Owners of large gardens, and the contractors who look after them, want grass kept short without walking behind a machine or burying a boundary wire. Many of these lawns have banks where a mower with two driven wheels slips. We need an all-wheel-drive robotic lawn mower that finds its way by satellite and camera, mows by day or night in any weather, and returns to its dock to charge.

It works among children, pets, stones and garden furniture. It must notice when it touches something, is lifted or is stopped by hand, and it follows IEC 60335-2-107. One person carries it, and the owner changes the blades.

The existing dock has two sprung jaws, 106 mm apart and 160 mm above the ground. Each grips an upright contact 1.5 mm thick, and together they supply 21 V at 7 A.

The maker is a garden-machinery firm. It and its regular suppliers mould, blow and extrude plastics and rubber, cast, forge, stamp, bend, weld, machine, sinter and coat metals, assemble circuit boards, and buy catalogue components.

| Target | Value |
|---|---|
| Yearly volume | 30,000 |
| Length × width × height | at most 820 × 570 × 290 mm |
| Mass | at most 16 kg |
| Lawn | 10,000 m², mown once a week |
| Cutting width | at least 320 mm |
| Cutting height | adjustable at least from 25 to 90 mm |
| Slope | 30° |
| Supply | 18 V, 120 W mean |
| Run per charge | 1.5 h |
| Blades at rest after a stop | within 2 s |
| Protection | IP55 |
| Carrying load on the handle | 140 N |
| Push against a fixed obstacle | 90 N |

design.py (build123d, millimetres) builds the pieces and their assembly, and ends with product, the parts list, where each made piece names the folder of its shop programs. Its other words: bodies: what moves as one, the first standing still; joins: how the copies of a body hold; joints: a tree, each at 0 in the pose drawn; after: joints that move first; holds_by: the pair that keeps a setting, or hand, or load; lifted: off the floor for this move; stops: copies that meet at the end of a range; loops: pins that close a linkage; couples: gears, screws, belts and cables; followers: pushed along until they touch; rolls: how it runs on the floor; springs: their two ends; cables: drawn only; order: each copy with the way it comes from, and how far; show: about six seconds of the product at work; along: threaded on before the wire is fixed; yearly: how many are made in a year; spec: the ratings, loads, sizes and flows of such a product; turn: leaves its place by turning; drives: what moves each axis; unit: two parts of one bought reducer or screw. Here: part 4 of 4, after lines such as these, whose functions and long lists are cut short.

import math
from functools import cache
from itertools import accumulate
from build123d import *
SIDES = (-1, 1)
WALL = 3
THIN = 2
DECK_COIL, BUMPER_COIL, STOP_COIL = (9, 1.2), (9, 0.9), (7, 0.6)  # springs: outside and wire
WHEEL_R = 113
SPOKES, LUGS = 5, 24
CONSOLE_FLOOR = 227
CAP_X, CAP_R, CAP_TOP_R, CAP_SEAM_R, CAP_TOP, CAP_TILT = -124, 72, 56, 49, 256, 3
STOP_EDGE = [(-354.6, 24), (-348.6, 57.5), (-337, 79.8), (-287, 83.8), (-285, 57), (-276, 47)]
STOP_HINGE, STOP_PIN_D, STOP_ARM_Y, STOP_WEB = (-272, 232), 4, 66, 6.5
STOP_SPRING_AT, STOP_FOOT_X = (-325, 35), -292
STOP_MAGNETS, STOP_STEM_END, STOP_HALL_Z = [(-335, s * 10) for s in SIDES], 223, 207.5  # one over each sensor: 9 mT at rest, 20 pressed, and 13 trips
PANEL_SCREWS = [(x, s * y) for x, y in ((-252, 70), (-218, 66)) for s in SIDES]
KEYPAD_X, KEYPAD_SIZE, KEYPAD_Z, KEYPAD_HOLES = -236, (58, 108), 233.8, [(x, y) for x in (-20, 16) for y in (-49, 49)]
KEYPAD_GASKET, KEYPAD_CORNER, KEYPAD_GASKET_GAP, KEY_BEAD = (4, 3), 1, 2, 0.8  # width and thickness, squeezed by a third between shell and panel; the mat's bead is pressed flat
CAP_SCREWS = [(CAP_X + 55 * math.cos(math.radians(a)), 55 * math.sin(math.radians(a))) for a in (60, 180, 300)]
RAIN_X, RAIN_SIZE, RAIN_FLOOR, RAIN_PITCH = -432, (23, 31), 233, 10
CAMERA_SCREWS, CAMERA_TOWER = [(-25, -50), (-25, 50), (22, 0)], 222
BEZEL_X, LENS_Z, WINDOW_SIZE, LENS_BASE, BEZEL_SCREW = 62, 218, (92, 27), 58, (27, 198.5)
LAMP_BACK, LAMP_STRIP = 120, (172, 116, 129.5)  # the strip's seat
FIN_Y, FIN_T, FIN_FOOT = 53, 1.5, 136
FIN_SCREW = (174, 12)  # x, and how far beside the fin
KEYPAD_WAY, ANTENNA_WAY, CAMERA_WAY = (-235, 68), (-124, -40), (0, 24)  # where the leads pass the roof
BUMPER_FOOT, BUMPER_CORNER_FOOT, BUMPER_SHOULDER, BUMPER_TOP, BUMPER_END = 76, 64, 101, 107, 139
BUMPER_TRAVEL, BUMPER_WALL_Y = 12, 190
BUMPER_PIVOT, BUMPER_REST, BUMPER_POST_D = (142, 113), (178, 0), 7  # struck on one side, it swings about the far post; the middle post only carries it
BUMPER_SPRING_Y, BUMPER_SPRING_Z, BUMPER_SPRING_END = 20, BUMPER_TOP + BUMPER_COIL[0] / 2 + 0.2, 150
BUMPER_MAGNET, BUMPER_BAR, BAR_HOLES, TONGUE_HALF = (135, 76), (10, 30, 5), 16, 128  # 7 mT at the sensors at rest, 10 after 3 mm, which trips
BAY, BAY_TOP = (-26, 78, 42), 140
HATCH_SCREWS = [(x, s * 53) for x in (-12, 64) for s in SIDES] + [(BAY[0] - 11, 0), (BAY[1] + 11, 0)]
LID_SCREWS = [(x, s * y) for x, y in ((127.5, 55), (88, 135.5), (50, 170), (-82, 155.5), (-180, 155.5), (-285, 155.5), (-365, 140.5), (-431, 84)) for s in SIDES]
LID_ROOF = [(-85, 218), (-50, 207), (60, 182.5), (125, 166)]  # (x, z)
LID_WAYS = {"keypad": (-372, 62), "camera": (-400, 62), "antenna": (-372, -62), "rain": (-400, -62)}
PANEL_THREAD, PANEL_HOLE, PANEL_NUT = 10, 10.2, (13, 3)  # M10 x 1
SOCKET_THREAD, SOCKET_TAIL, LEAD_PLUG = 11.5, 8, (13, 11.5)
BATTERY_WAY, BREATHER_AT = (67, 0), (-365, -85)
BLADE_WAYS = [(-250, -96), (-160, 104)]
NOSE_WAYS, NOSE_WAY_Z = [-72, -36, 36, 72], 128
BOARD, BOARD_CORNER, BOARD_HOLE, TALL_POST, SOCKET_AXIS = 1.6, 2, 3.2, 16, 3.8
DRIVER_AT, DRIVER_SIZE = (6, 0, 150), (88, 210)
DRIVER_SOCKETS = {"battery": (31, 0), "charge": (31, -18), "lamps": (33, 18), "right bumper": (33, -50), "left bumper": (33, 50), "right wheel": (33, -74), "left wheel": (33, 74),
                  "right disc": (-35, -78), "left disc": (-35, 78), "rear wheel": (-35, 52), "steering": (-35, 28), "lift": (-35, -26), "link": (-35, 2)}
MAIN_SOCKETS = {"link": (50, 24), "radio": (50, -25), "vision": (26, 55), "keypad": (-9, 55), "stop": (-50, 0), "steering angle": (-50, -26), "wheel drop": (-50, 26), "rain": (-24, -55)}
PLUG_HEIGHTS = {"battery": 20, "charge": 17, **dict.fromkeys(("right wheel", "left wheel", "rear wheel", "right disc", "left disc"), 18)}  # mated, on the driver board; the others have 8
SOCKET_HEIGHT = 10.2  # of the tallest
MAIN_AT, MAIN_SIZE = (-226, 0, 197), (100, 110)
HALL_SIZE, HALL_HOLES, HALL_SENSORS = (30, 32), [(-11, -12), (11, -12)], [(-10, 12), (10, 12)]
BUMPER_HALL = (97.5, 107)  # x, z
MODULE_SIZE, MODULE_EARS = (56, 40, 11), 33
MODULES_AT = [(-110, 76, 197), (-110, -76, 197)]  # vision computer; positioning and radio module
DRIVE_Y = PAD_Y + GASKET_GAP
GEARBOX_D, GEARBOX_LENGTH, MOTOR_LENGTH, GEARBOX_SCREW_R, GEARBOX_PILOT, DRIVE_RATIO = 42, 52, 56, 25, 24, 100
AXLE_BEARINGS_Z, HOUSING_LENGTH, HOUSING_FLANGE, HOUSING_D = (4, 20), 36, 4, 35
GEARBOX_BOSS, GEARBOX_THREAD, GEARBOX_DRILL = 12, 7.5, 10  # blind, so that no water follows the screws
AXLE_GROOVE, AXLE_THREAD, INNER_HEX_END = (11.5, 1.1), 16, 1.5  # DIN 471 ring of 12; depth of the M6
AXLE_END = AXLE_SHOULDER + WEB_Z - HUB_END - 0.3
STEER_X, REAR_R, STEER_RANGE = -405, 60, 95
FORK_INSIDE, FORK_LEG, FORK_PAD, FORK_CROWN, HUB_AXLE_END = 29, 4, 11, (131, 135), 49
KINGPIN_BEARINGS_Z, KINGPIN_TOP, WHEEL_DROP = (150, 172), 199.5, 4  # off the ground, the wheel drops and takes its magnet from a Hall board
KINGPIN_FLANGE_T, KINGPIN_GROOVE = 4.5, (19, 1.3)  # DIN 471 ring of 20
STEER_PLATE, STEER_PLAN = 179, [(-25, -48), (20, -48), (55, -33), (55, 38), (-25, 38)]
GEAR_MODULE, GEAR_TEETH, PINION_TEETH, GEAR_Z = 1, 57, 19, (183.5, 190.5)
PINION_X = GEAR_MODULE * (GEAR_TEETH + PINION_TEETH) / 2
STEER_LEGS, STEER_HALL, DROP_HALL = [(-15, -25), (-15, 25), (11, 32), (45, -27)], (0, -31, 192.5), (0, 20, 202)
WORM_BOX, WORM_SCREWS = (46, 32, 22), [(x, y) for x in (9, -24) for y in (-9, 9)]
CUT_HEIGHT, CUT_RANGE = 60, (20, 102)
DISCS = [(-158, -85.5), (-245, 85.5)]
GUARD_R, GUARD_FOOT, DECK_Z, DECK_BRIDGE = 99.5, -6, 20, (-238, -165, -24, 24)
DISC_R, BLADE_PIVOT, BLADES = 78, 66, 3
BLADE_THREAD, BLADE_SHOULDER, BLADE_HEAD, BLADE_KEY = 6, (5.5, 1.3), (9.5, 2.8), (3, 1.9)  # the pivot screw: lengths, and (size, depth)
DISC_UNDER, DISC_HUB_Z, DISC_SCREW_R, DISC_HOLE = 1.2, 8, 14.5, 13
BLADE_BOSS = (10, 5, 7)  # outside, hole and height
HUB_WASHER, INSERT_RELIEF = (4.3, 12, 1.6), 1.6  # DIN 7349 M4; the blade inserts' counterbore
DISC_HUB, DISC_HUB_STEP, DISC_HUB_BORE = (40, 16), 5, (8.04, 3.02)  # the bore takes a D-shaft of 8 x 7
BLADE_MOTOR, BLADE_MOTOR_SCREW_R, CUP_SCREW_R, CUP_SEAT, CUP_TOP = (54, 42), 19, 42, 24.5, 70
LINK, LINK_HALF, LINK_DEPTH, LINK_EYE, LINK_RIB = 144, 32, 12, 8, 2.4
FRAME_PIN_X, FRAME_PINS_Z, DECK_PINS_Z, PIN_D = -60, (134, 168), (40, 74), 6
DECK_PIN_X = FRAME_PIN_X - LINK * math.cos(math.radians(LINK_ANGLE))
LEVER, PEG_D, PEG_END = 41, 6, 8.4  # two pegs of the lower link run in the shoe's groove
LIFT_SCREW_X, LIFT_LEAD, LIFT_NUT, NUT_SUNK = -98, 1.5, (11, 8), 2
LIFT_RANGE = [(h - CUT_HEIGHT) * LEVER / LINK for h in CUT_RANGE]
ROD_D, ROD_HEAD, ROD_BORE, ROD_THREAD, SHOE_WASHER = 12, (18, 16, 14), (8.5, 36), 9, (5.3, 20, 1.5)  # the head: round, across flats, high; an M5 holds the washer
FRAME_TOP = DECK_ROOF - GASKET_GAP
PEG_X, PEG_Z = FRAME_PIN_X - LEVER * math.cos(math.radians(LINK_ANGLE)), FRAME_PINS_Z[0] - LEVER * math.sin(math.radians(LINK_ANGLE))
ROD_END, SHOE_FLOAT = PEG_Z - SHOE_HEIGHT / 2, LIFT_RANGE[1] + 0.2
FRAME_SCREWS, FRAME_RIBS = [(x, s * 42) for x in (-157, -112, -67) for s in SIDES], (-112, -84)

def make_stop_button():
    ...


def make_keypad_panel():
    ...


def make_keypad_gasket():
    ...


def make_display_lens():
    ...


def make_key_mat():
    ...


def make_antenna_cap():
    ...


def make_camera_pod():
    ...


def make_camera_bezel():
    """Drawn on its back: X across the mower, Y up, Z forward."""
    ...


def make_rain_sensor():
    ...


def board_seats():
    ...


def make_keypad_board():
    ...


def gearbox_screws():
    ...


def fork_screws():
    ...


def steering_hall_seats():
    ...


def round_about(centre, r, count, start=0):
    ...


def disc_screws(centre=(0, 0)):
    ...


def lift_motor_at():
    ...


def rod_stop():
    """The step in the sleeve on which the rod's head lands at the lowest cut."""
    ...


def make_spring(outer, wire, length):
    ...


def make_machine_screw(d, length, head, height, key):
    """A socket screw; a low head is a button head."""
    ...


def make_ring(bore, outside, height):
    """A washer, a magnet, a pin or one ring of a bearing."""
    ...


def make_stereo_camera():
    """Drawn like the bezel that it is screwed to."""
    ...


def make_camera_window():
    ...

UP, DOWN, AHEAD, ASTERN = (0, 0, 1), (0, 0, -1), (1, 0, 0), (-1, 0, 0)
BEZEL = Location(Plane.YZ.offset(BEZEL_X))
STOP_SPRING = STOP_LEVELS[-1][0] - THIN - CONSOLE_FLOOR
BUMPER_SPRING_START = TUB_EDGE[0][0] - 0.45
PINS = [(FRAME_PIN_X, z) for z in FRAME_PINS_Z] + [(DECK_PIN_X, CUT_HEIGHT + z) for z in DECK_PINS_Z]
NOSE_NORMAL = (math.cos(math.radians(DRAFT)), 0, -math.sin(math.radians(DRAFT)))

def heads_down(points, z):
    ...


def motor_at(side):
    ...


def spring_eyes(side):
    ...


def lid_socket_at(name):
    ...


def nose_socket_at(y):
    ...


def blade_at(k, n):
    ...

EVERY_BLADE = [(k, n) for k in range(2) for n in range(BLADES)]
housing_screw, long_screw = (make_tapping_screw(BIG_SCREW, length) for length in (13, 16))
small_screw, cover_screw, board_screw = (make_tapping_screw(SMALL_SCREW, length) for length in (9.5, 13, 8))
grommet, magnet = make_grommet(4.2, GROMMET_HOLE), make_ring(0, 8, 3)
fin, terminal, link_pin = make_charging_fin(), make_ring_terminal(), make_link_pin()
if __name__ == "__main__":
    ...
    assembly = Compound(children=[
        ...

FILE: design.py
        *[Pos(FIN_SCREW[0], s * FIN_Y + FIN_SCREW[1], FIN_FOOT - 0.8) * Rot(Z=turn) * terminal for s, turn in zip(SIDES, (0, 90))],  # Ring terminal
        *[Pos(FIN_SCREW[0], s * FIN_Y + FIN_SCREW[1], FIN_FOOT - 0.8) * Rot(X=180) * small_screw for s in SIDES],  # Fin screw
        Pos(RAIN_X, 0, RAIN_FLOOR) * make_rain_sensor(),  # Rain sensor-1
        *[Pos(RAIN_X, s * RAIN_PITCH / 2, RAIN_FLOOR - 6) * make_ring(0, 4, 12) for s in SIDES],  # Rain pin

        Location() * make_stop_button(),  # Stop button-1
        *[Pos(STOP_SPRING_AT[0], s * STOP_SPRING_AT[1], CONSOLE_FLOOR) * make_spring(*STOP_COIL, STOP_SPRING) for s in SIDES],  # Stop spring
        *[Pos(x, y, STOP_STEM_END) * magnet for x, y in STOP_MAGNETS],  # Stop magnet
        Pos(Z=CONSOLE_FLOOR + (KEYPAD_GASKET_GAP - KEYPAD_GASKET[1]) / 2) * make_keypad_gasket(),  # Keypad gasket-1
        Location() * make_keypad_panel(),  # Keypad panel-1
        Location() * make_display_lens(),  # Display lens-1
        Location() * make_key_mat(),  # Key mat-1
        Pos(KEYPAD_X, 0, KEYPAD_Z) * make_keypad_board(),  # Keypad board-1
        *[Pos(KEYPAD_X, 0) * at * board_screw for at in heads_down(KEYPAD_HOLES, KEYPAD_Z)],  # Keypad screw
        *[at * small_screw for at in heads_down(PANEL_SCREWS, CONSOLE_FLOOR - WALL)],  # Panel screw
        Pos(CAP_X, 0, CONSOLE_FLOOR) * make_ring(0, 56, 16),  # Antenna-1
        Location() * make_antenna_cap(),  # Antenna cap-1
        *[at * housing_screw for at in heads_down(CAP_SCREWS, CONSOLE_FLOOR - WALL)],  # Cap screw

        Location() * make_camera_pod(),  # Camera pod-1
        *[at * housing_screw for at in heads_down(CAMERA_SCREWS, CAMERA_TOWER - WALL)],  # Pod screw
        BEZEL * make_camera_bezel(),  # Camera bezel-1
        BEZEL * make_camera_window(),  # Camera window-1
        BEZEL * make_stereo_camera(),  # Stereo camera-1
        *[BEZEL * Pos(s * BEZEL_SCREW[0], BEZEL_SCREW[1], THIN) * make_machine_screw(3, 6, 5.7, 1.65, 2) for s in SIDES],  # Camera screw
    ])


# ---------------------------------------------------------------- product

def n(name, *numbers):
    """Copies by name: n("Link", 1, 3), or n("Link", range(1, 5))."""
    return [f"{name}-{k}" for group in numbers for k in (group if isinstance(group, range) else [group])]


def every(name, count, group=0):
    return n(name, range(group * count + 1, (group + 1) * count + 1))


def made(name, material, finish=None, **more):
    return {name: {"folder": name.lower().replace(" ", "_"), "material": material, "finish": finish or material, **more}}


def bought(what, *names, **more):
    return {name: {"bought": what, **more} for name in names}


def unit(what, parts):
    """The parts of one bought unit: name: (grams, finish, threads)."""
    return {name: {"bought": what, "grams": grams, "finish": finish, "material": "brass" if finish == "brass" else "steel", **({"threads": threads[0]} if threads else {})} for name, (grams, finish, *threads) in parts.items()}


def tapped(d, pitch, points, z0, z1, male=False):
    return [{"male": male, "d": d, "pitch": pitch, "from": [x, y, z0], "to": [x, y, z1]} for x, y in points]


def put(copies, way=None, travel=40, **more):
    return {"put": [copies] if isinstance(copies, str) else copies, **({"from": way, "travel": travel} if way else {}), **more}


def group(name, way, travel, *steps):
    return [{"group": name, "steps": list(steps)}, put("@" + name, way, travel)]


def lead(d, *corners, finish="black rubber"):
    """A cable through corners (x, y, z[, body]), each rounded to a little over three diameters."""
    points, bodies = [Vector(c[:3]) for c in corners], [(*c, "frame")[3] for c in corners]
    ways = [(b - a).normalized() for a, b in zip(points, points[1:])]
    through = [[bodies[0], points[0], ways[0]]]
    for p, body, u, v in zip(points[1:], bodies[1:], ways, ways[1:]):
        back = 3.3 * d * math.tan(math.radians(u.get_angle(v)) / 2)
        through += [[body, p - u * back, u], [body, p + v * back, v]]
    return {"d": d, "finish": finish, "through": through + [[bodies[-1], points[-1], ways[-1]]]}


def socket(name, d, dy=0):
    """Down through its plug into a socket on the driver board. A lead of diameter d bends above the plug."""
    x, y, face, plug = DRIVER_AT[0] + DRIVER_SOCKETS[name][0], DRIVER_SOCKETS[name][1] + dy, DRIVER_AT[2] + BOARD, PLUG_HEIGHTS.get(name, 8)
    return (x, y, 196 if x < 0 else face + plug + 3.4 * d), (x, y, face + min(plug, SOCKET_HEIGHT))


def lid_plug(name, side, dx=0):
    """Level into the side of a plug on the lid."""
    (x, y), z = LID_WAYS[name], LID_ROOF[0][1] + SOCKET_THREAD
    return x + dx, y + side * LEAD_PLUG[0] / 2, z


def lid_tail(name, z):
    """Down from a socket in the lid."""
    return tuple((lid_socket_at(name) * Pos(Z=-SOCKET_TAIL)).position), (*LID_WAYS[name], z)


def nose_plug(y):
    end = nose_socket_at(y) * Pos(Z=WALL + PANEL_NUT[1] + 0.5 + LEAD_PLUG[1])
    return tuple((end * Pos(Z=9)).position), tuple(end.position)


def nose_tail(y):
    end = nose_socket_at(y) * Pos(Z=-SOCKET_TAIL)
    return tuple(end.position), tuple((end * Pos(Z=-12)).position)


def port(name):
    """Level into a socket at the main board's edge."""
    x, y = MAIN_SOCKETS[name]
    out = Vector(math.copysign(1, x), 0) if abs(x) == MAIN_SIZE[0] / 2 else Vector(0, math.copysign(1, y))
    end = Vector(MAIN_AT) + Vector(x, y, SOCKET_AXIS)
    return tuple(end + out * 14), tuple(end - out)


GREY, DARK, BLACK, ORANGE = "#98a2a8 plastic", "#34373b plastic", "#1c1d1f plastic", "#f0481c plastic"
NAMES = {-1: "right", 1: "left"}
DRIVE_UNIT = "planetary geared motor 42 mm, brushless 18 V 40 W with Hall sensors, 100:1"
HUB_UNIT = "geared hub motor 102 mm, brushless 18 V 25 W with Hall sensors"
STEERING_UNIT = "worm geared motor 370, 18 V 10 W, 150:1, 0.9 N m at 42 rpm"
LIFT_UNIT = "worm geared motor 370, 18 V 5 W with pulse sensor, 0.35 N m at 46 rpm, lead screw Tr8 x 1.5 and nut"
BLADE_UNIT = "brushless motor 54 mm, 18 V 50 W with Hall sensors, lead from the middle of its back"


def drive_steps(k, s):
    out, inward, one = (0, s, 0), (0, -s, 0), k + 1
    bearing = lambda j: n("Axle bearing outer ring", 2 * k + j) + n("Axle bearing inner ring", 2 * k + j)
    gearmotor = [f"Drive {part}-{one}" for part in ("gearbox", "planets", "motor", "rotor")] + every("Drive motor bearing", 2, k)
    # The bearings go onto the axle by their inner rings, and then into the housing by their outer ones: each press acts through a spacer, never through the balls
    cartridge = group(f"{NAMES[s]} axle", out, 60, put(n("Axle", one)), put(bearing(2), inward), put(n("Inner spacer", one), inward), put(n("Bearing spacer", one), inward), put(bearing(1), inward),
                      put(n("Axle clip", one), inward))
    return [*group(f"{NAMES[s]} drive", out, 130, put(n("Axle housing", one)), *cartridge, put(n("Bore clip", one), out), put(n("Axle seal", one), out), put(gearmotor, inward),
                   put(every("Gearbox screw", 4, k), inward, 120), put(n("Drive gasket", one), inward, 120)), put(every("Drive screw", 4, k), out)]


def wheel_steps(k, s):
    out, one = (0, s, 0), k + 1
    return [*group(f"{NAMES[s]} wheel", out, 70, put(n("Wheel core", one)), put(n("Front tyre", one), out, 60),  # injected over the core in the mould
                   put(n("Wheel hub", one), (0, -s, 0)), put(every("Flange screw", SPOKES, k), (0, -s, 0)),
                   put(n("Wheel trim", one), out), put(n("Wheel cover", one), out), put(every("Cover screw", SPOKES, k), (0, -s, 0))), put(n("Wheel washer", one), out), put(n("Wheel screw", one), out), put(n("Hub cap", one), out)]


def spindle_steps(k):
    motor = n("Blade motor", k + 1) + n("Blade rotor", k + 1) + every("Blade motor bearing", 2, k)
    return [put(n("Motor seal", k + 1), UP), put(motor, UP), put(every("Blade motor screw", 3, k), DOWN), put(n("Cup seal", k + 1), UP, 60), put(n("Heat pad", k + 1), UP), put(n("Motor cup", k + 1), UP, 60), put(n("Cup grommet", k + 1), UP),
            put(every("Cup screw", 3, k), UP, 60), put(n("Disc hub", k + 1), DOWN), put(n("Hub washer", k + 1), DOWN), put(n("Hub screw", k + 1), DOWN)]


def disc_steps(k):
    return [*group(f"disc {k + 1}", DOWN, 30, put(n("Disc", k + 1)), *(put(every(name, BLADES, k), way) for name, way in (("Blade insert", UP), ("Blade", DOWN), ("Blade screw", DOWN)))),
            put(every("Disc screw", 3, k), DOWN, 20)]


def wheel_body(k):
    parts = [f"{name}-{k + 1}" for name in ("Axle", "Axle clip", "Inner spacer", "Drive planets", "Wheel hub", "Wheel core", "Front tyre", "Wheel trim", "Wheel cover", "Hub cap", "Wheel washer", "Wheel screw")]
    return parts + every("Axle bearing inner ring", 2, k) + every("Cover screw", SPOKES, k) + every("Flange screw", SPOKES, k)


def disc_body(k):
    return [f"{name}-{k + 1}" for name in ("Blade rotor", "Disc hub", "Hub washer", "Hub screw", "Disc")] + [c for name in ("Disc screw", "Blade insert", "Blade screw") for c in every(name, 3, k)]


def hinge(name, on, at, axis, **more):
    return {"name": name, "type": "hinge", "on": on, "moves": name, "at": list(at), "axis": axis, **more}


BUMPER_SWING = round(math.degrees(math.atan(BUMPER_TRAVEL / 2 / BUMPER_PIVOT[1])), 1)
STOP_SWING = -math.degrees(math.asin((STOP_HINGE[1] - CONSOLE_FLOOR) / (STOP_HINGE[0] - STOP_EDGE[0][0])))
ACROSS = (0, 1, 0)

product = {
    "name": "All-wheel-drive robotic lawn mower",
    "yearly": 30000,
    "pieces": {
        **made("Shell", "ASA", GREY), **made("Skirt", "ASA", GREY), **made("Bumper", "PP", BLACK),
        **made("Handle pocket", "PA6-GF30", DARK), **made("Handle bar", "PA6-GF30", GREY),
        **made("Left lamp lens", "PC", "white plastic"), **made("Right lamp lens", "PC", "white plastic"),
        **made("Camera pod", "ASA", "#a3a6b0 plastic"), **made("Camera bezel", "PC-ABS", BLACK), **made("Antenna cap", "ASA", GREY),
        **made("Keypad panel", "ASA", "#666b74 plastic"), **made("Display lens", "PC", DARK), **made("Key mat", "silicone", "#8b9097 rubber"), **made("Keypad gasket", "foam", "black foam"),
        **made("Stop button", "ASA", "#ee4b52 plastic"), **made("Rain sensor", "ASA", DARK), **made("Charging fin", "brass C260", "nickel"),
        **made("Wheel core", "PP-GF30", BLACK), **made("Wheel hub", "sintered stainless steel"), **made("Front tyre", "TPE", "black rubber"), **made("Wheel cover", "ASA", GREY), **made("Wheel trim", "ASA", ORANGE), **made("Hub cap", "ASA", GREY),
        **made("Tub", "PP-GF30", DARK), **made("Lid", "PP-GF30", DARK), **made("Battery hatch", "PP-GF30", DARK),
        **made("Drive gasket", "rubber EPDM", "black rubber"), **made("Battery pad", "foam", "black foam"),
        **made("Driver board", "FR4", "green"), **made("Main board", "FR4", "green"), **made("Hall board", "FR4", "green"), **made("Keypad board", "FR4", "green"),
        **made("Axle housing", "aluminium A380", threads=tapped(3, 0.5, gearbox_screws(), 0, GEARBOX_THREAD)),
        **made("Bearing spacer", "aluminium 6061-T6"), **made("Inner spacer", "aluminium 6061-T6"), **made("Kingpin spacer", "aluminium 6061-T6"),
        **made("Axle", "stainless steel 303", threads=tapped(6, 1, [(0, 0)], AXLE_END, AXLE_END - AXLE_THREAD)),
        **made("Steering housing", "PA6-GF30", BLACK), **made("Steering gear", "PA6-GF30", BLACK), **made("Steering pinion", "sintered steel"),
        **made("Kingpin", "stainless steel 303", threads=tapped(4, 0.7, fork_screws(), FORK_CROWN[1], FORK_CROWN[1] + KINGPIN_FLANGE_T)), **made("Fork", "aluminium A380"), **made("Rear tyre", "rubber NR", "black rubber"),
        **made("Lift frame", "PA6-GF30", BLACK), **made("Lift slider", "stainless steel 303", threads=tapped(5, 0.8, [(0, 0)], ROD_END, ROD_END + ROD_THREAD)),
        **made("Lift shoe", "acetal (POM)", "white plastic"), **made("Lower link", "PA6-GF30", BLACK), **made("Upper link", "PA6-GF30", BLACK), **made("Deck arm", "PA6-GF30", BLACK),
        **made("Deck", "PP-GF30", DARK), **made("Motor cup", "aluminium A380"), **made("Disc", "PA6-GF30", BLACK),
        **made("Disc hub", "sintered stainless steel", threads=tapped(4, 0.7, disc_screws(), DISC_HUB_Z, DISC_HUB_Z + DISC_HUB_STEP)),
        **made("Blade", "stainless steel 420"), **made("Blade screw", "stainless steel 304", threads=tapped(4, 0.7, [(0, 0)], 0.7, BLADE_THREAD, True)),
        **made("Deck spring", "stainless steel 304"), **made("Bumper spring", "stainless steel 304"), **made("Stop spring", "stainless steel 304"),

        **unit(DRIVE_UNIT, {"Drive gearbox": (190, "steel"), "Drive planets": (130, "steel"), "Drive motor": (330, "zinc steel"), "Drive rotor": (100, "steel"), "Drive motor bearing": (8, "steel")}),
        **unit(HUB_UNIT, {"Hub motor stator": (560, "steel", tapped(10, 1.5, [(0, 0)], -HUB_AXLE_END, -FORK_INSIDE, True) + tapped(10, 1.5, [(0, 0)], FORK_INSIDE, HUB_AXLE_END, True)),
                          "Hub motor shell": (400, "black paint"), "Hub motor bearing": (17, "steel")}),
        **unit(STEERING_UNIT, {"Steering motor": (150, "zinc steel", tapped(3, 0.5, WORM_SCREWS, 0, 6)), "Steering shaft": (20, "steel")}),
        **unit(LIFT_UNIT, {"Lift motor": (150, "zinc steel"), "Lift screw": (30, "stainless steel"), "Lift nut": (3, "brass")}),
        **unit(BLADE_UNIT, {"Blade motor": (380, "zinc steel", tapped(4, 0.7, round_about((0, 0), BLADE_MOTOR_SCREW_R, 3), 0, 7)),
                            "Blade rotor": (105, "steel", tapped(4, 0.7, [(0, 0)], -14.5, -5.5)), "Blade motor bearing": (12, "steel")}),
        **bought("lithium-ion battery pack 5S4P 18 V 12 Ah with protection board, thermistor, fuse and socket", "Battery", grams=1080, finish="#2a62c9 plastic", material="PVC"),
        **bought("coaxial panel plug M10x1, 2 poles 30 A", "Battery plug", grams=5, finish="nickel", material="brass C360", threads=tapped(PANEL_THREAD, 1, [(0, 0)], 0, WALL + 5, True)),
        **bought("panel lock nut M10x1", "Plug nut", "Lid nut", "Nose nut", grams=2, finish="nickel", material="brass C360", threads=tapped(PANEL_THREAD, 1, [(0, 0)], 0, PANEL_NUT[1])),
        **bought("sealed panel socket M10x1 IP67 with a potted pigtail", "Lid socket", "Nose socket", grams=6, finish="nickel", material="brass C360", threads=tapped(PANEL_THREAD, 1, [(0, 0)], 0, SOCKET_THREAD, True)),
        **bought("sealed plug IP67 with a coupling nut M10x1, moulded on its lead", "Lid plug", "Nose plug", grams=4, finish="black plastic", material="PA6",
                 threads=tapped(PANEL_THREAD, 1, [(0, 0)], WALL + PANEL_NUT[1] + 0.5, SOCKET_THREAD)),
        **bought("vision computer module 5 V 4 W with heat sink", "Vision computer", grams=75, finish="black anodised aluminium", material="aluminium"),
        **bought("RTK receiver and Wi-Fi, Bluetooth and 4G radio module 5 V 2 W", "Radio module", grams=40, finish="nickel", material="steel"),
        **bought("dual-band GNSS antenna 56 mm, self-adhesive", "Antenna", grams=70, finish="white plastic", material="ABS"),
        **bought("sealed stereo camera module 5 V 1 W", "Stereo camera", grams=65, finish="black plastic", material="aluminium", threads=tapped(3, 0.5, [(s * BEZEL_SCREW[0], BEZEL_SCREW[1]) for s in SIDES], 0, -6)),
        **bought("cover glass 92 x 27 x 2", "Camera window", grams=12, finish="clear", material="glass"),
        **bought("sealed LED module 18 V 1 W", "Lamp strip", grams=4, finish="white plastic", material="PC"),
        **bought("ring terminal M3 for 1.5 mm2", "Ring terminal", grams=1, finish="tin", material="copper"),
        **bought("closed-cell EPDM sponge cord 4 mm, joined to a ring", "Seal cord", grams=10, finish="black foam", material="foam"),
        **bought("closed-cell EPDM sponge cord 3 mm, joined to a ring", "Hatch gasket", "Lift gasket", grams=1.5, finish="black foam", material="foam"),
        **bought("split grommet for a hole of 16 and a lead of 4", "Floor grommet", "Cup grommet", grams=1.5, finish="black rubber", material="rubber EPDM"),
        **bought("split sealing plug for a bore of 16 and a lead of 3 to 4", "Kingpin plug", grams=2, finish="black rubber", material="rubber EPDM"),
        **bought("thermal gap pad 52x22x2.5, 3 W/mK", "Heat pad", grams=12, finish="#8fa3b8 rubber", material="silicone"),
        **bought("snap-in membrane vent for a hole of 10", "Breather", grams=1, finish="black rubber", material="TPE"),
        **bought("shaft seal 17x28x6", "Axle seal", grams=4, finish="black rubber", material="rubber NBR"),
        **bought("shaft seal 28x38x5", "Kingpin seal", grams=5, finish="black rubber", material="rubber NBR"),
        **bought("rod seal with wiper 12x18x4", "Lift seal", grams=1, finish="black rubber", material="rubber NBR"),
        **bought("circlip DIN 472 28x1.2", "Bore clip", grams=2, finish="blackened steel", material="spring steel", flexible=True),
        **bought("circlip DIN 471 12x1", "Axle clip", grams=0.6, finish="blackened steel", material="spring steel", flexible=True),
        **bought("circlip DIN 471 20x1.2", "Kingpin clip", grams=1.5, finish="blackened steel", material="spring steel", flexible=True),
        **bought("encoder ring magnet 38x28x3, diametric", "Ring magnet", grams=7.6, finish="black plastic", material="ferrite"),  # a sine of 14 mT at each sensor, once a turn
        **bought("ring magnet 28x20x3, axial", "Drop magnet", grams=4.4, finish="black plastic", material="ferrite"),  # 14 mT at the sensors, and 6 with the wheel dropped
        **bought("bar magnet 30x10x5 NdFeB with two holes", "Bumper magnet", grams=10.6, finish="nickel", material="neodymium"),
        **bought("grooved clevis pin 6x75 A2", "Link pin", grams=18, finish="stainless steel", material="stainless steel 304"),
        **bought("washer DIN 522 5.3x20x1.5 A2", "Shoe washer", grams=3.5, finish="stainless steel", material="stainless steel 304"),
        **bought("washer DIN 522 4.3x15x1.25 A2", "Bumper washer", grams=1.6, finish="stainless steel", material="stainless steel 304"),
        **bought("bonded sealing washer 4.3x9x1, A2 with a lip of NBR", "Steering seal washer", grams=0.4, finish="stainless steel", material="stainless steel 304"),
        **bought("washer DIN 7349 M4 A2", "Hub washer", grams=1.2, finish="stainless steel", material="stainless steel 304"),

        **bought("knurled press-in insert M4x7 with flange and counterbore", "Blade insert", grams=0.6, finish="brass", material="brass C360", threads=tapped(4, 0.7, [(0, 0)], INSERT_RELIEF, BLADE_BOSS[2] + 0.8)),
        **bought("washer ISO 7093 M6 A2", "Wheel washer", grams=2.8, finish="stainless steel", material="stainless steel 304"),
        **unit("sealed ball bearing 6001-2RS", {"Axle bearing outer ring": (15, "steel"), "Axle bearing inner ring": (7, "steel")}),
        **unit("sealed ball bearing 6805-2RS", {"Kingpin bearing outer ring": (14, "steel"), "Kingpin bearing inner ring": (8, "steel")}),
        **bought("TAPPING 3.9x13", "Flange screw", "Hatch screw", "Frame screw", "Arm screw", "Cup screw", "Bumper screw", "Shell screw", "Skirt screw", "Cap screw", "Pod screw", finish="stainless steel"),
        **bought("TAPPING 3.9x16", "Lid screw", "Steering screw", "Drive screw", "Bar screw", "Pocket screw", finish="stainless steel"),
        **bought("TAPPING 2.9x8", "Board screw", "Keypad screw"), **bought("TAPPING 2.9x32", "Lift motor screw"), **bought("TAPPING 2.9x9.5", "Fin screw", "Panel screw", finish="stainless steel"),
        **bought("TAPPING 2.9x13", "Cover screw", "Magnet screw", finish="stainless steel"),
        # All machine screws and the blade screws have a thread-locking patch
        **bought("ISO4762 M3x10", "Gearbox screw"), **bought("ISO4762 M3x8", "Steering motor screw", finish="stainless steel"), **bought("ISO7380 M3x6", "Camera screw", finish="stainless steel"),
        **bought("ISO7380 M4x8", "Fork screw", "Blade motor screw", "Hub screw", "Disc screw", finish="stainless steel"), **bought("ISO7380 M5x8", "Shoe screw", finish="stainless steel"),
        **bought("ISO7380 M6x16", "Wheel screw", finish="stainless steel"), **bought("ISO7089 M10", "Rear washer", finish="stainless steel"), **bought("ISO7040 M10", "Rear nut", finish="stainless steel"),
        **bought("DIN6799 5", "Pin clip", finish="stainless steel"), **bought("ORING 61x2", "Cup seal"), **bought("ORING 47x2", "Motor seal"),
        **bought("MAGNET 8x3", "Home magnet", "Stop magnet"), **bought("ISO2338 4x12", "Rain pin", finish="stainless steel"),
    },
    "bodies": {
        "frame": ["Tub-1"],
        **{f"{NAMES[s]} wheel": wheel_body(k) for k, s in enumerate(SIDES)},
        **{f"{NAMES[s]} rotor": n("Drive rotor", k + 1) for k, s in enumerate(SIDES)},
        "steering": ["Steering gear-1", "Ring magnet-1", "Kingpin spacer-1", *every("Kingpin bearing inner ring", 2)],
        "wheel drop": ["Kingpin-1", "Kingpin clip-1", "Drop magnet-1", "Kingpin plug-1", "Fork-1", "Hub motor stator-1", *every("Fork screw", 4), *every("Rear washer", 2), *every("Rear nut", 2)],
        "steering pinion": ["Steering shaft-1", "Steering pinion-1"],
        "rear wheel": ["Hub motor shell-1", "Rear tyre-1", *every("Hub motor bearing", 2)],
        "deck lift": ["Lift slider-1", "Lift nut-1", "Shoe washer-1", "Shoe screw-1"],
        "lift screw": ["Lift screw-1"],
        "deck float": ["Lift shoe-1"],
        "lower link": ["Lower link-1"],
        "upper link": ["Upper link-1"],
        "deck": ["Deck-1", "Deck arm-1", "Home magnet-1", *n("Link pin", 3, 4), *n("Pin clip", 3, 4), *every("Blade motor bearing", 4), *every("Blade motor screw", 6), *every("Cup screw", 6),
                 *every("Arm screw", 4), *(c for name in ("Blade motor", "Heat pad", "Motor seal", "Cup seal", "Motor cup", "Cup grommet") for c in every(name, 2))],
        **{f"{NAMES[s]} disc": disc_body(k) for k, s in enumerate(SIDES)},
        **{f"blade {j}": n("Blade", j) for j in range(1, 2 * BLADES + 1)},
        "bumper": ["Bumper-1", *every("Bumper magnet", 2), *every("Magnet screw", 4)],
        "stop button": ["Stop button-1", *every("Stop magnet", 2)],
    },
    "joins": [
        *([f"{a}-{k}", f"{b}-{k}", how] for k in (1, 2) for a, b, how in (
            ("Front tyre", "Wheel core", "overmould"), ("Hub cap", "Wheel cover", "snap"), ("Axle seal", "Axle housing", "press"), ("Ring terminal", "Charging fin", "solder"))),
        *([f"Axle bearing {which} ring-{j}", f"{seat}-{(j + 1) // 2}", "press"] for j in range(1, 5) for which, seat in (("outer", "Axle housing"), ("inner", "Axle"))),
        *([f"Kingpin bearing {which} ring-{j}", seat, "press"] for j in (1, 2) for which, seat in (("outer", "Steering housing-1"), ("inner", "Steering gear-1"))),
        ["Kingpin seal-1", "Tub-1", "press"], ["Kingpin plug-1", "Kingpin-1", "press"], ["Ring magnet-1", "Steering gear-1", "glue"], ["Steering pinion-1", "Steering shaft-1", "glue"], ["Rear tyre-1", "Hub motor shell-1", "glue"],
        ["Lift seal-1", "Lift frame-1", "press"], ["Lift nut-1", "Lift slider-1", "press"], ["Home magnet-1", "Deck arm-1", "glue"], ["Drop magnet-1", "Kingpin-1", "glue"],
        *([f"Blade insert-{j + 1}", f"Disc-{k + 1}", "press"] for j, (k, _) in enumerate(EVERY_BLADE)),
        *([c, "Stop button-1", "glue"] for c in every("Stop magnet", 2)), *([c, "Rain sensor-1", "glue"] for c in every("Rain pin", 2)),
        ["Rain sensor-1", "Shell-1", "glue"], ["Left lamp lens-1", "Shell-1", "glue"], ["Right lamp lens-1", "Shell-1", "glue"],
        ["Lamp strip-1", "Right lamp lens-1", "glue"], ["Lamp strip-2", "Left lamp lens-1", "glue"],
        ["Display lens-1", "Keypad panel-1", "glue"], ["Camera window-1", "Camera bezel-1", "glue"], ["Camera bezel-1", "Camera pod-1", "glue"],
        *([c, "Battery-1", "glue"] for c in every("Battery pad", 2)), ["Antenna-1", "Shell-1", "glue"], ["Keypad gasket-1", "Shell-1", "glue"],  # by their self-adhesive backs
    ],
    "joints": [
        *(hinge(f"{NAMES[s]} wheel", "frame", (0, s * DRIVE_Y + s * AXLE_BEARINGS_Z[1], WHEEL_R), ACROSS) for s in SIDES),
        *(hinge(f"{NAMES[s]} rotor", "frame", motor_at(s).position, ACROSS) for s in SIDES),
        hinge("steering", "frame", (STEER_X, 0, KINGPIN_BEARINGS_Z[1]), UP, range=[-STEER_RANGE, STEER_RANGE]),
        hinge("steering pinion", "frame", (STEER_X + PINION_X, 0, STEER_PLATE - WALL), UP),
        {"name": "wheel drop", "type": "slide", "on": "steering", "moves": "wheel drop", "at": [STEER_X, 0, KINGPIN_BEARINGS_Z[1]], "axis": UP, "range": [-WHEEL_DROP, 0], "holds_by": "load", "lifted": True},
        hinge("rear wheel", "wheel drop", (STEER_X, 0, REAR_R), ACROSS),
        {"name": "deck lift", "type": "slide", "on": "frame", "moves": "deck lift", "at": [LIFT_SCREW_X, 0, rod_stop()], "axis": UP, "range": LIFT_RANGE},
        hinge("lift screw", "frame", lift_motor_at().position, UP),
        {"name": "deck float", "type": "slide", "on": "deck lift", "moves": "deck float", "at": [LIFT_SCREW_X, 0, PEG_Z], "axis": UP, "range": [0, SHOE_FLOAT]},  # it floats from any setting up to the highest; given for the setting drawn
        hinge("lower link", "frame", (FRAME_PIN_X, 0, FRAME_PINS_Z[0]), ACROSS),
        hinge("upper link", "frame", (FRAME_PIN_X, 0, FRAME_PINS_Z[1]), ACROSS),
        hinge("deck", "lower link", (DECK_PIN_X, 0, PINS[2][1]), ACROSS),
        *(hinge(f"{NAMES[s]} disc", "deck", (*DISCS[k], CUT_HEIGHT + DECK_Z + WALL), UP) for k, s in enumerate(SIDES)),
        *(hinge(f"blade {j + 1}", f"{NAMES[SIDES[k]]} disc", blade_at(k, b).position, UP) for j, (k, b) in enumerate(EVERY_BLADE)),
        {"name": "bumper", "type": "turn-slide", "on": "frame", "moves": "bumper", "at": [BUMPER_PIVOT[0], 0, BUMPER_TOP], "axis": AHEAD, "about": UP,
         "range": {"slide": [-BUMPER_TRAVEL, 0], "turn": [-BUMPER_SWING, BUMPER_SWING]}, "after": {"bumper.slide": -BUMPER_TRAVEL / 2}},
        hinge("stop button", "frame", (STOP_HINGE[0], 0, STOP_HINGE[1]), ACROSS, range=[STOP_SWING, 0]),
    ],
    "loops": [
        {"between": ["upper link", "deck"], "at": [DECK_PIN_X, LINK_HALF - LINK_EYE / 2, PINS[3][1]], "axis": ACROSS},
        {"between": ["deck float", "lower link"], "type": "slot", "along": AHEAD, "at": [PEG_X, PEG_END + 2, PEG_Z], "axis": ACROSS},
    ],
    "stops": [
        {"joint": "deck lift", "at": LIFT_RANGE[0], "between": ["Lift slider-1", "Lift frame-1"]}, {"joint": "deck lift", "at": LIFT_RANGE[1], "between": ["Lift slider-1", "Lift motor-1"]},
        {"joint": "wheel drop", "at": -WHEEL_DROP, "between": ["Kingpin clip-1", "Steering gear-1"]}, {"joint": "wheel drop", "at": 0, "between": ["Kingpin-1", "Kingpin bearing inner ring-1"]},
        *({"joint": "bumper.slide", "at": at, "between": ["Bumper-1", "Tub-1"]} for at in (-BUMPER_TRAVEL, 0)),
        *({"joint": "stop button", "at": at, "between": ["Stop button-1", "Shell-1"]} for at in (STOP_SWING, 0)),
    ],
    "couples": [
        *({"follows": f"{NAMES[s]} rotor", "drive": f"{NAMES[s]} wheel", "ratio": DRIVE_RATIO, "between": [f"Drive rotor-{k + 1}", f"Drive planets-{k + 1}"], "unit": True} for k, s in enumerate(SIDES)),
        {"follows": "steering pinion", "drive": "steering", "ratio": -GEAR_TEETH / PINION_TEETH, "between": ["Steering pinion-1", "Steering gear-1"]},
        {"follows": "lift screw", "drive": "deck lift", "ratio": -360 / LIFT_LEAD, "between": ["Lift screw-1", "Lift nut-1"], "unit": True},
    ],
    "followers": [{"joint": "deck float", "between": ["Lift shoe-1", "Shoe washer-1"], "toward": -1}],
    "springs": [
        *({"copy": f"Deck spring-{k + 1}", "from": ["upper link", spring_eyes(s)[0]], "to": ["lower link", spring_eyes(s)[1]]} for k, s in enumerate(SIDES)),
        *({"copy": f"Bumper spring-{k + 1}", "from": ["frame", [BUMPER_SPRING_START, s * BUMPER_SPRING_Y, BUMPER_SPRING_Z]], "to": ["bumper", [BUMPER_SPRING_END, s * BUMPER_SPRING_Y, BUMPER_SPRING_Z]]} for k, s in enumerate(SIDES)),
        *({"copy": f"Stop spring-{k + 1}", "from": ["frame", [STOP_SPRING_AT[0], s * STOP_SPRING_AT[1], CONSOLE_FLOOR]], "to": ["stop button", [STOP_SPRING_AT[0], s * STOP_SPRING_AT[1], CONSOLE_FLOOR + STOP_SPRING]]} for k, s in enumerate(SIDES)),
    ],
    "drives": [
        *({"joint": f"{NAMES[s]} wheel", "by": [f"Drive motor-{k + 1}", f"Drive rotor-{k + 1}"], "rated": 4.5, "peak": 10, "speed": 300} for k, s in enumerate(SIDES)),
        {"joint": "steering", "by": ["Steering motor-1", "Steering shaft-1"], "rated": 2.5, "peak": 4, "speed": 85},
        {"joint": "rear wheel", "by": ["Hub motor stator-1", "Hub motor shell-1"], "rated": 1.8, "peak": 4, "speed": 570},
        {"joint": "deck lift", "by": ["Lift motor-1", "Lift screw-1"], "rated": 350, "peak": 700, "speed": 1.15},  # 100 N and 4 mm/s at the deck
        *({"joint": f"{NAMES[s]} disc", "by": [f"Blade motor-{k + 1}", f"Blade rotor-{k + 1}"], "rated": 0.17, "peak": 0.3, "speed": 16800} for k, s in enumerate(SIDES)),
    ],
    "rolls": {"along": AHEAD, "wheels": [["right wheel", "Front tyre-1"], ["left wheel", "Front tyre-2"], ["rear wheel", "Rear tyre-1"]]},
    # Supply: the battery gives 18 V (21 V full) through its own protection and fuse, the plug in its bay and two cores to J1 of the driver board. The fins take the dock's 21 V, 7 A, to J2,
    #   through two diodes that keep them dead off the dock.
    # Main switch: a transistor behind F2 feeds all logic, lamps and relays. The power key or the dock turns it on, the controller holds it, and a long press turns it off; then nothing runs or draws.
    # Motor rail: 18 V behind fuse F1 of 30 A, a shunt of 2 milliohm and the switch Q1. The controller reads current and faults, and keeps the mean under 15 A; the rated currents add to 13.3 A, the peaks to 28.8.
    #   It feeds five MCT8316Z brushless drivers, limited to 6 A (wheels 2.4 A rated and 5.3 peak, discs 3.4 and 5.8, rear wheel 1.7 and 3.8), and two DRV8871 bridges, limited to 1.4 A.
    #   Each brushless motor has one lead with three phases and three Hall sensors.
    # Brakes: two relays short the blade motors' phases whenever their coils are dead, which stops the discs within 1 s. With Q1 open, 47 ohm keep the wheels' drivers awake, and they short their phases:
    #   on a bank the mower then creeps a few cm a second at most. The two worms hold without a brake.
    # Stop: one sensor under the button clears a latch, which only the start key sets again; the other acts through the controllers. Either opens Q1 and drops the relays, and the first puts the discs' drivers to sleep.
    #   The controller tests Q1 by the rail's voltage before each start. The rear wheel's drop, when the mower is lifted, and tilt act as the second channel does.
    # Logic rails: the link lead brings the switched 18 V to the main board, whose converters give 5 V, 3 A (vision computer with camera, radio module with antenna) and 3.3 V, 0.5 A (keypad, Hall boards).
    #   The driver board has its own 5 V for relays and motors' Hall sensors, and 3.3 V for its controller.
    # Inputs: stop button, wheel drop, steering angle, rain pins and keypad on the main board, which also senses the deck's home magnet; the bumper's two Hall boards on the driver board, with the lamps' output.
    "cables": [
        *(lead(3.2, (BATTERY_WAY[0], s * 1.7, BAY_TOP + WALL + 5), (BATTERY_WAY[0], s * 1.7, socket("battery", 3.2)[0][2]), *socket("battery", 3.2, s * 1.7), finish=colour) for s, colour in zip(SIDES, ("black rubber", "red rubber"))),
        lead(3, (FIN_SCREW[0] - 15, FIN_SCREW[1] - FIN_Y, FIN_FOOT - 2), (153, FIN_SCREW[1] - FIN_Y, FIN_FOOT - 2), *nose_plug(NOSE_WAYS[1]), finish="red rubber"),
        lead(3, (FIN_SCREW[0], FIN_SCREW[1] + FIN_Y - 15, FIN_FOOT - 2), (FIN_SCREW[0], NOSE_WAYS[2], FIN_FOOT - 2), *nose_plug(NOSE_WAYS[2])),
        lead(3, *nose_tail(NOSE_WAYS[1]), (72, -24, 178), *socket("charge", 3, -2), finish="red rubber"), lead(3, *nose_tail(NOSE_WAYS[2]), (78, -12, 174), *socket("charge", 3, 2)),
        *(lead(2.5, (LAMP_STRIP[0] - 4, s * 100, LAMP_STRIP[2]), (156, s * 100, LAMP_STRIP[2]), *nose_plug(s * NOSE_WAYS[3])) for s in SIDES),
        *(lead(2.5, *nose_tail(s * NOSE_WAYS[3]), (90, s * 50, 158), (66, 18 + s * 2, 168), *socket("lamps", 2.5, s * 2)) for s in SIDES),
        *(lead(2.5, *((BUMPER_HALL[0] - HALL_SIZE[1] / 2 - dx, s * BUMPER_MAGNET[1], BUMPER_HALL[1] + SOCKET_AXIS) for dx in (0, 9)), (72, s * 54, 168), *socket(f"{NAMES[s]} bumper", 2.5)) for s in SIDES),
        *(lead(4, (GEARBOX_D / 2, s * 70, WHEEL_R), (67, s * 70, WHEEL_R), (67, s * 72, 183), *socket(f"{NAMES[s]} wheel", 4)) for s in SIDES),
        lead(4, (*DISCS[0], CUT_HEIGHT + 65, "deck"), (*DISCS[0], CUT_HEIGHT + 84, "deck"), (-208, -90, CUT_HEIGHT + 84, "deck"), (-216, -92, 104, "deck"),
             (*BLADE_WAYS[0], 104, "deck"), (*BLADE_WAYS[0], 205), (-200, -108, 199), (-66, -108, 197), *socket("right disc", 4)),
        lead(4, (*DISCS[1], CUT_HEIGHT + 65, "deck"), (*DISCS[1], CUT_HEIGHT + 84, "deck"), (-199, 94, CUT_HEIGHT + 84, "deck"), (-192, 96, 104, "deck"),
             (*BLADE_WAYS[1], 104, "deck"), (*BLADE_WAYS[1], 205), (-120, 104, 199), (-66, 104, 197), *socket("left disc", 4)),
        lead(3.5, (STEER_X, 24.5, REAR_R + 7.5, "wheel drop"), (STEER_X, 24.5, 126.5, "wheel drop"), (STEER_X, -2, 126.5, "wheel drop"), (STEER_X, 0.2, 212.6), (-365, 28, 211), (-310, 115, 195), (-60, 115, 195), (-50, 70, 197),
             *socket("rear wheel", 3.5)),
        lead(3, (STEER_X + PINION_X, 62, STEER_PLATE - 15.5), (STEER_X + PINION_X, 92, STEER_PLATE - 15.5), (-350, 102, 194), (-300, 120, 194), (-56, 120, 194), (-40, 36, 197), *socket("steering", 3)),
        lead(3, (LIFT_SCREW_X - 47, -12.2, FRAME_TOP + 12.5), (LIFT_SCREW_X - 47, -26, FRAME_TOP + 12.5), (-55, -26, 198), *socket("lift", 3)),
        lead(4, *reversed(socket("link", 4)), (-60, 24, 199), *port("link")),
        lead(3.5, (BEZEL_X - 16, CAMERA_WAY[1], 223), (*CAMERA_WAY, 223), (*CAMERA_WAY, 199.3), (0, 100, 199.3), (-50, 100, 210.4), (-85, 100, 221.4), (LID_WAYS["camera"][0], 100, 223), lid_plug("camera", 1)),
        lead(3, *lid_tail("camera", 196), (-372, 80, 196), (-320, 84, 196), (-170, 84, 201), (MODULES_AT[0][0] - MODULE_SIZE[0] / 2, 84, 201)),
        lead(3, (MODULES_AT[0][0] - MODULE_SIZE[0] / 2, 69, 201), *port("vision")),
        lead(2.5, (MODULES_AT[1][0] - MODULE_SIZE[0] / 2, -64, 201), (-162, -64, 201), *port("radio")),
        lead(2.5, (CAP_X, -28, 238), (*ANTENNA_WAY, 238), (*ANTENNA_WAY, 221), (-150, -96, 221), (-300, -96, 221), (LID_WAYS["antenna"][0], -96, 225), lid_plug("antenna", -1)),
        lead(2.5, *lid_tail("antenna", 198), (-330, -80, 198), (-170, -80, 201), (MODULES_AT[1][0] - MODULE_SIZE[0] / 2, -80, 201)),
        lead(3, *((KEYPAD_WAY[0], y, KEYPAD_Z + SOCKET_AXIS) for y in (KEYPAD_SIZE[1] / 2 - 1, 60.5)), (KEYPAD_WAY[0], 74.5, 221), (KEYPAD_WAY[0], 95, 221), (LID_WAYS["keypad"][0], 95, 225), lid_plug("keypad", 1)),
        lead(3, *lid_tail("keypad", 196.5), (-310, 69, 196.5), *port("keypad")),
        lead(2.5, *((STOP_MAGNETS[0][0] + HALL_SENSORS[0][1] + HALL_SIZE[1] / 2 + dx, 0, STOP_HALL_Z + SOCKET_AXIS) for dx in (0, 5)), *port("stop")),
        *(lead(2.5, *((STEER_X, y + s * (HALL_SIZE[1] / 2 + dy), z + SOCKET_AXIS) for dy in (0, 10)), (-350, s * 46, 201), *port(name))
          for (_, y, z), s, name in ((STEER_HALL, -1, "steering angle"), (DROP_HALL, 1, "wheel drop"))),
        *(lead(1.8, (RAIN_X, s * RAIN_PITCH / 2, RAIN_FLOOR - 6), (RAIN_X, s * RAIN_PITCH / 2, 220.6), (-414, -10 + s, 220.6), (-400 + s, -42, 229.5), lid_plug("rain", 1, s)) for s in SIDES),
        lead(2.5, *lid_tail("rain", 195), (-372, -71, 195), (-310, -69, 195), *port("rain")),
    ],
    "order": [
        put("Tub-1"), put(every("Floor grommet", 2), UP), put("Breather-1", DOWN), put("Battery plug-1", DOWN, 100), put("Plug nut-1", UP),
        *(step for k, s in enumerate(SIDES) for step in drive_steps(k, s)),
        put("Kingpin seal-1", DOWN),
        # The bearings are pressed in by their outer rings; the gear's sleeve is then pressed through the inner ones, which the spacer and an anvil back
        *group("steering unit", UP, 70, put("Steering housing-1"), put(n("Kingpin bearing outer ring", 1) + n("Kingpin bearing inner ring", 1), DOWN), put("Kingpin spacer-1", UP),
               put(n("Kingpin bearing outer ring", 2) + n("Kingpin bearing inner ring", 2), UP), put(["Steering motor-1", "Steering shaft-1"], DOWN, 50), put(every("Steering motor screw", 4), UP),
               put("Steering gear-1", UP, 60), put("Ring magnet-1", UP), put("Steering pinion-1", UP)),
        put(every("Steering seal washer", 4), DOWN), put(every("Steering screw", 4), DOWN), put("Kingpin-1", DOWN, 80), put("Kingpin clip-1", UP), put("Drop magnet-1", UP), put("Kingpin plug-1", UP),
        put("Fork-1", DOWN), put(every("Fork screw", 4), DOWN, 100),
        *group("rear wheel", DOWN, 90, put(["Hub motor stator-1", "Hub motor shell-1", *every("Hub motor bearing", 2)]), put("Rear tyre-1", ACROSS, 70)),
        *(put(n(name, k + 1), (0, s, 0), 20) for name in ("Rear washer", "Rear nut") for k, s in enumerate(SIDES)),
        *group("cutting unit", DOWN, 170,
               put("Lift frame-1"), put("Lift seal-1", DOWN), *group("push rod", UP, 80, put("Lift slider-1"), put("Lift nut-1", UP)),
               put(["Lift motor-1", "Lift screw-1"], UP, 50), put(every("Lift motor screw", 4), UP),  # the screw is run into its nut by the motor
               put("Upper link-1", DOWN, 70), *group("lower link", DOWN, 40, put("Lower link-1"), put("Lift shoe-1", path=[[-15.5, 0, 0], [0, 0, 30]])),
               put(n("Link pin", 1, 2), ACROSS, 90), put(n("Pin clip", 1, 2), ASTERN, 15), put("Shoe washer-1", DOWN), put("Shoe screw-1", DOWN),
               *group("deck", DOWN, 90, put("Deck-1"), *spindle_steps(0), *spindle_steps(1), put("Deck arm-1", UP), put(every("Arm screw", 4), UP, 70), put("Home magnet-1", UP)),
               put(n("Link pin", 3, 4), ACROSS, 90), put(n("Pin clip", 3, 4), ASTERN, 15),
               put("Deck spring-1", path=[[0, -6.5, 0], [120, 0, 0]]), put("Deck spring-2", ACROSS, 15),  # stretched and hooked into the links' ears
               put("Lift gasket-1", UP)),
        put(every("Frame screw", len(FRAME_SCREWS)), UP),
        put(["Driver board-1", "Main board-1", *every("Hall board", 5), "Vision computer-1", "Radio module-1"], UP, 110), put(every("Board screw", len(board_seats() + steering_hall_seats())), UP, 110),
        put(every("Nose socket", 4), [-v for v in NOSE_NORMAL], 15), put(every("Nose nut", 4), NOSE_NORMAL, 15),
        *group("battery", DOWN, 90, put("Battery-1"), put("Battery pad-1", DOWN), put("Battery pad-2", UP)),
        *group("hatch", DOWN, 40, put("Battery hatch-1"), put("Hatch gasket-1", UP)), put(every("Hatch screw", len(HATCH_SCREWS)), DOWN),
        *group("lid", UP, 70, put("Lid-1"), put("Seal cord-1", DOWN), put(every("Lid socket", 4), DOWN), put(every("Lid nut", 4), UP)), put(every("Lid screw", len(LID_SCREWS)), UP, 70),
        *group("bumper", DOWN, 30, put("Bumper-1"), put(every("Bumper magnet", 2), UP), put(every("Magnet screw", 4), UP)), put(every("Bumper spring", 2), UP, 15),  # squeezed, and let go onto their pegs
        put(every("Bumper washer", 3), DOWN), put(every("Bumper screw", 3), DOWN),
        put(every("Lid plug", 4), UP, 15), put(every("Nose plug", 4), NOSE_NORMAL, 15),  # on the leads of the shell, which lies beside the sealed tub
        *group("shell", UP, 130,
               put("Shell-1"), put(["Left lamp lens-1", "Right lamp lens-1"], AHEAD, 60), put(every("Lamp strip", 2), ASTERN, 15),
               *(step for k in (1, 2) for step in group(f"fin {k}", DOWN, 40, put(n("Charging fin", k)), put(n("Ring terminal", k), DOWN))), put(every("Fin screw", 2), DOWN),
               {"group": "handle", "steps": [put("Handle pocket-1"), put("Handle bar-1", ASTERN, 50), put(every("Bar screw", 2), AHEAD)]},
               put("@handle", path=[[10, 0, 0], [0, 0, -120]]), put(every("Pocket screw", 2), DOWN),
               *group("rain sensor", UP, 20, put("Rain sensor-1"), put(every("Rain pin", 2), UP)),
               put(every("Stop spring", 2), UP), *group("stop button", UP, 40, put("Stop button-1"), put(every("Stop magnet", 2), DOWN)),
               put("Keypad gasket-1", UP), *group("keypad", UP, 40, put("Keypad panel-1"), put(["Display lens-1", "Key mat-1"], DOWN), put("Keypad board-1", DOWN), put(every("Keypad screw", 4), DOWN)),
               put("Antenna-1", UP), put("Antenna cap-1", UP), put(every("Panel screw", 4) + every("Cap screw", 3), DOWN),
               *group("camera pod", UP, 60, put("Camera pod-1"),
                      *group("camera", DOWN, 60, put("Camera bezel-1"), put("Camera window-1", AHEAD), put("Stereo camera-1", ASTERN), put(every("Camera screw", 2), AHEAD))),
               put(every("Pod screw", 3), DOWN)),
        put(every("Shell screw", 6), DOWN, 110), put("Skirt-1", DOWN, 110), put(every("Skirt screw", 8), DOWN, 60),
        *(step for k, s in enumerate(SIDES) for step in wheel_steps(k, s)), *disc_steps(0), *disc_steps(1),
    ],
    "show": [
        {"move": {"deck lift": 0.75 * LIFT_RANGE[0], "right disc": -720, "left disc": -720}, "seconds": 1.2},
        {"move": {"roll": 400, "right disc": -2520, "left disc": -2520}, "seconds": 2, "steady": True},
        {"move": {"steering": 90, "right disc": -3240, "left disc": -3240}, "seconds": 1, "steady": True},
        {"move": {"steering": 0, "deck lift": LIFT_RANGE[1], "right disc": -3600, "left disc": -3600}, "seconds": 1.2},
        {"move": {"roll": 0, "deck lift": 0}, "seconds": 1.2},
    ],
    "spec": {"size": [742, 513, 259], "grams": 14100, "volts": 18, "watts": 120, "ip": 55, "run_hours": 1.5,
             "loads": [{"on": "Handle bar-1", "newtons": 140, "way": UP}, {"on": "Bumper-1", "newtons": 90, "way": ASTERN}]},  # carried by its handle; driven against a wall
}
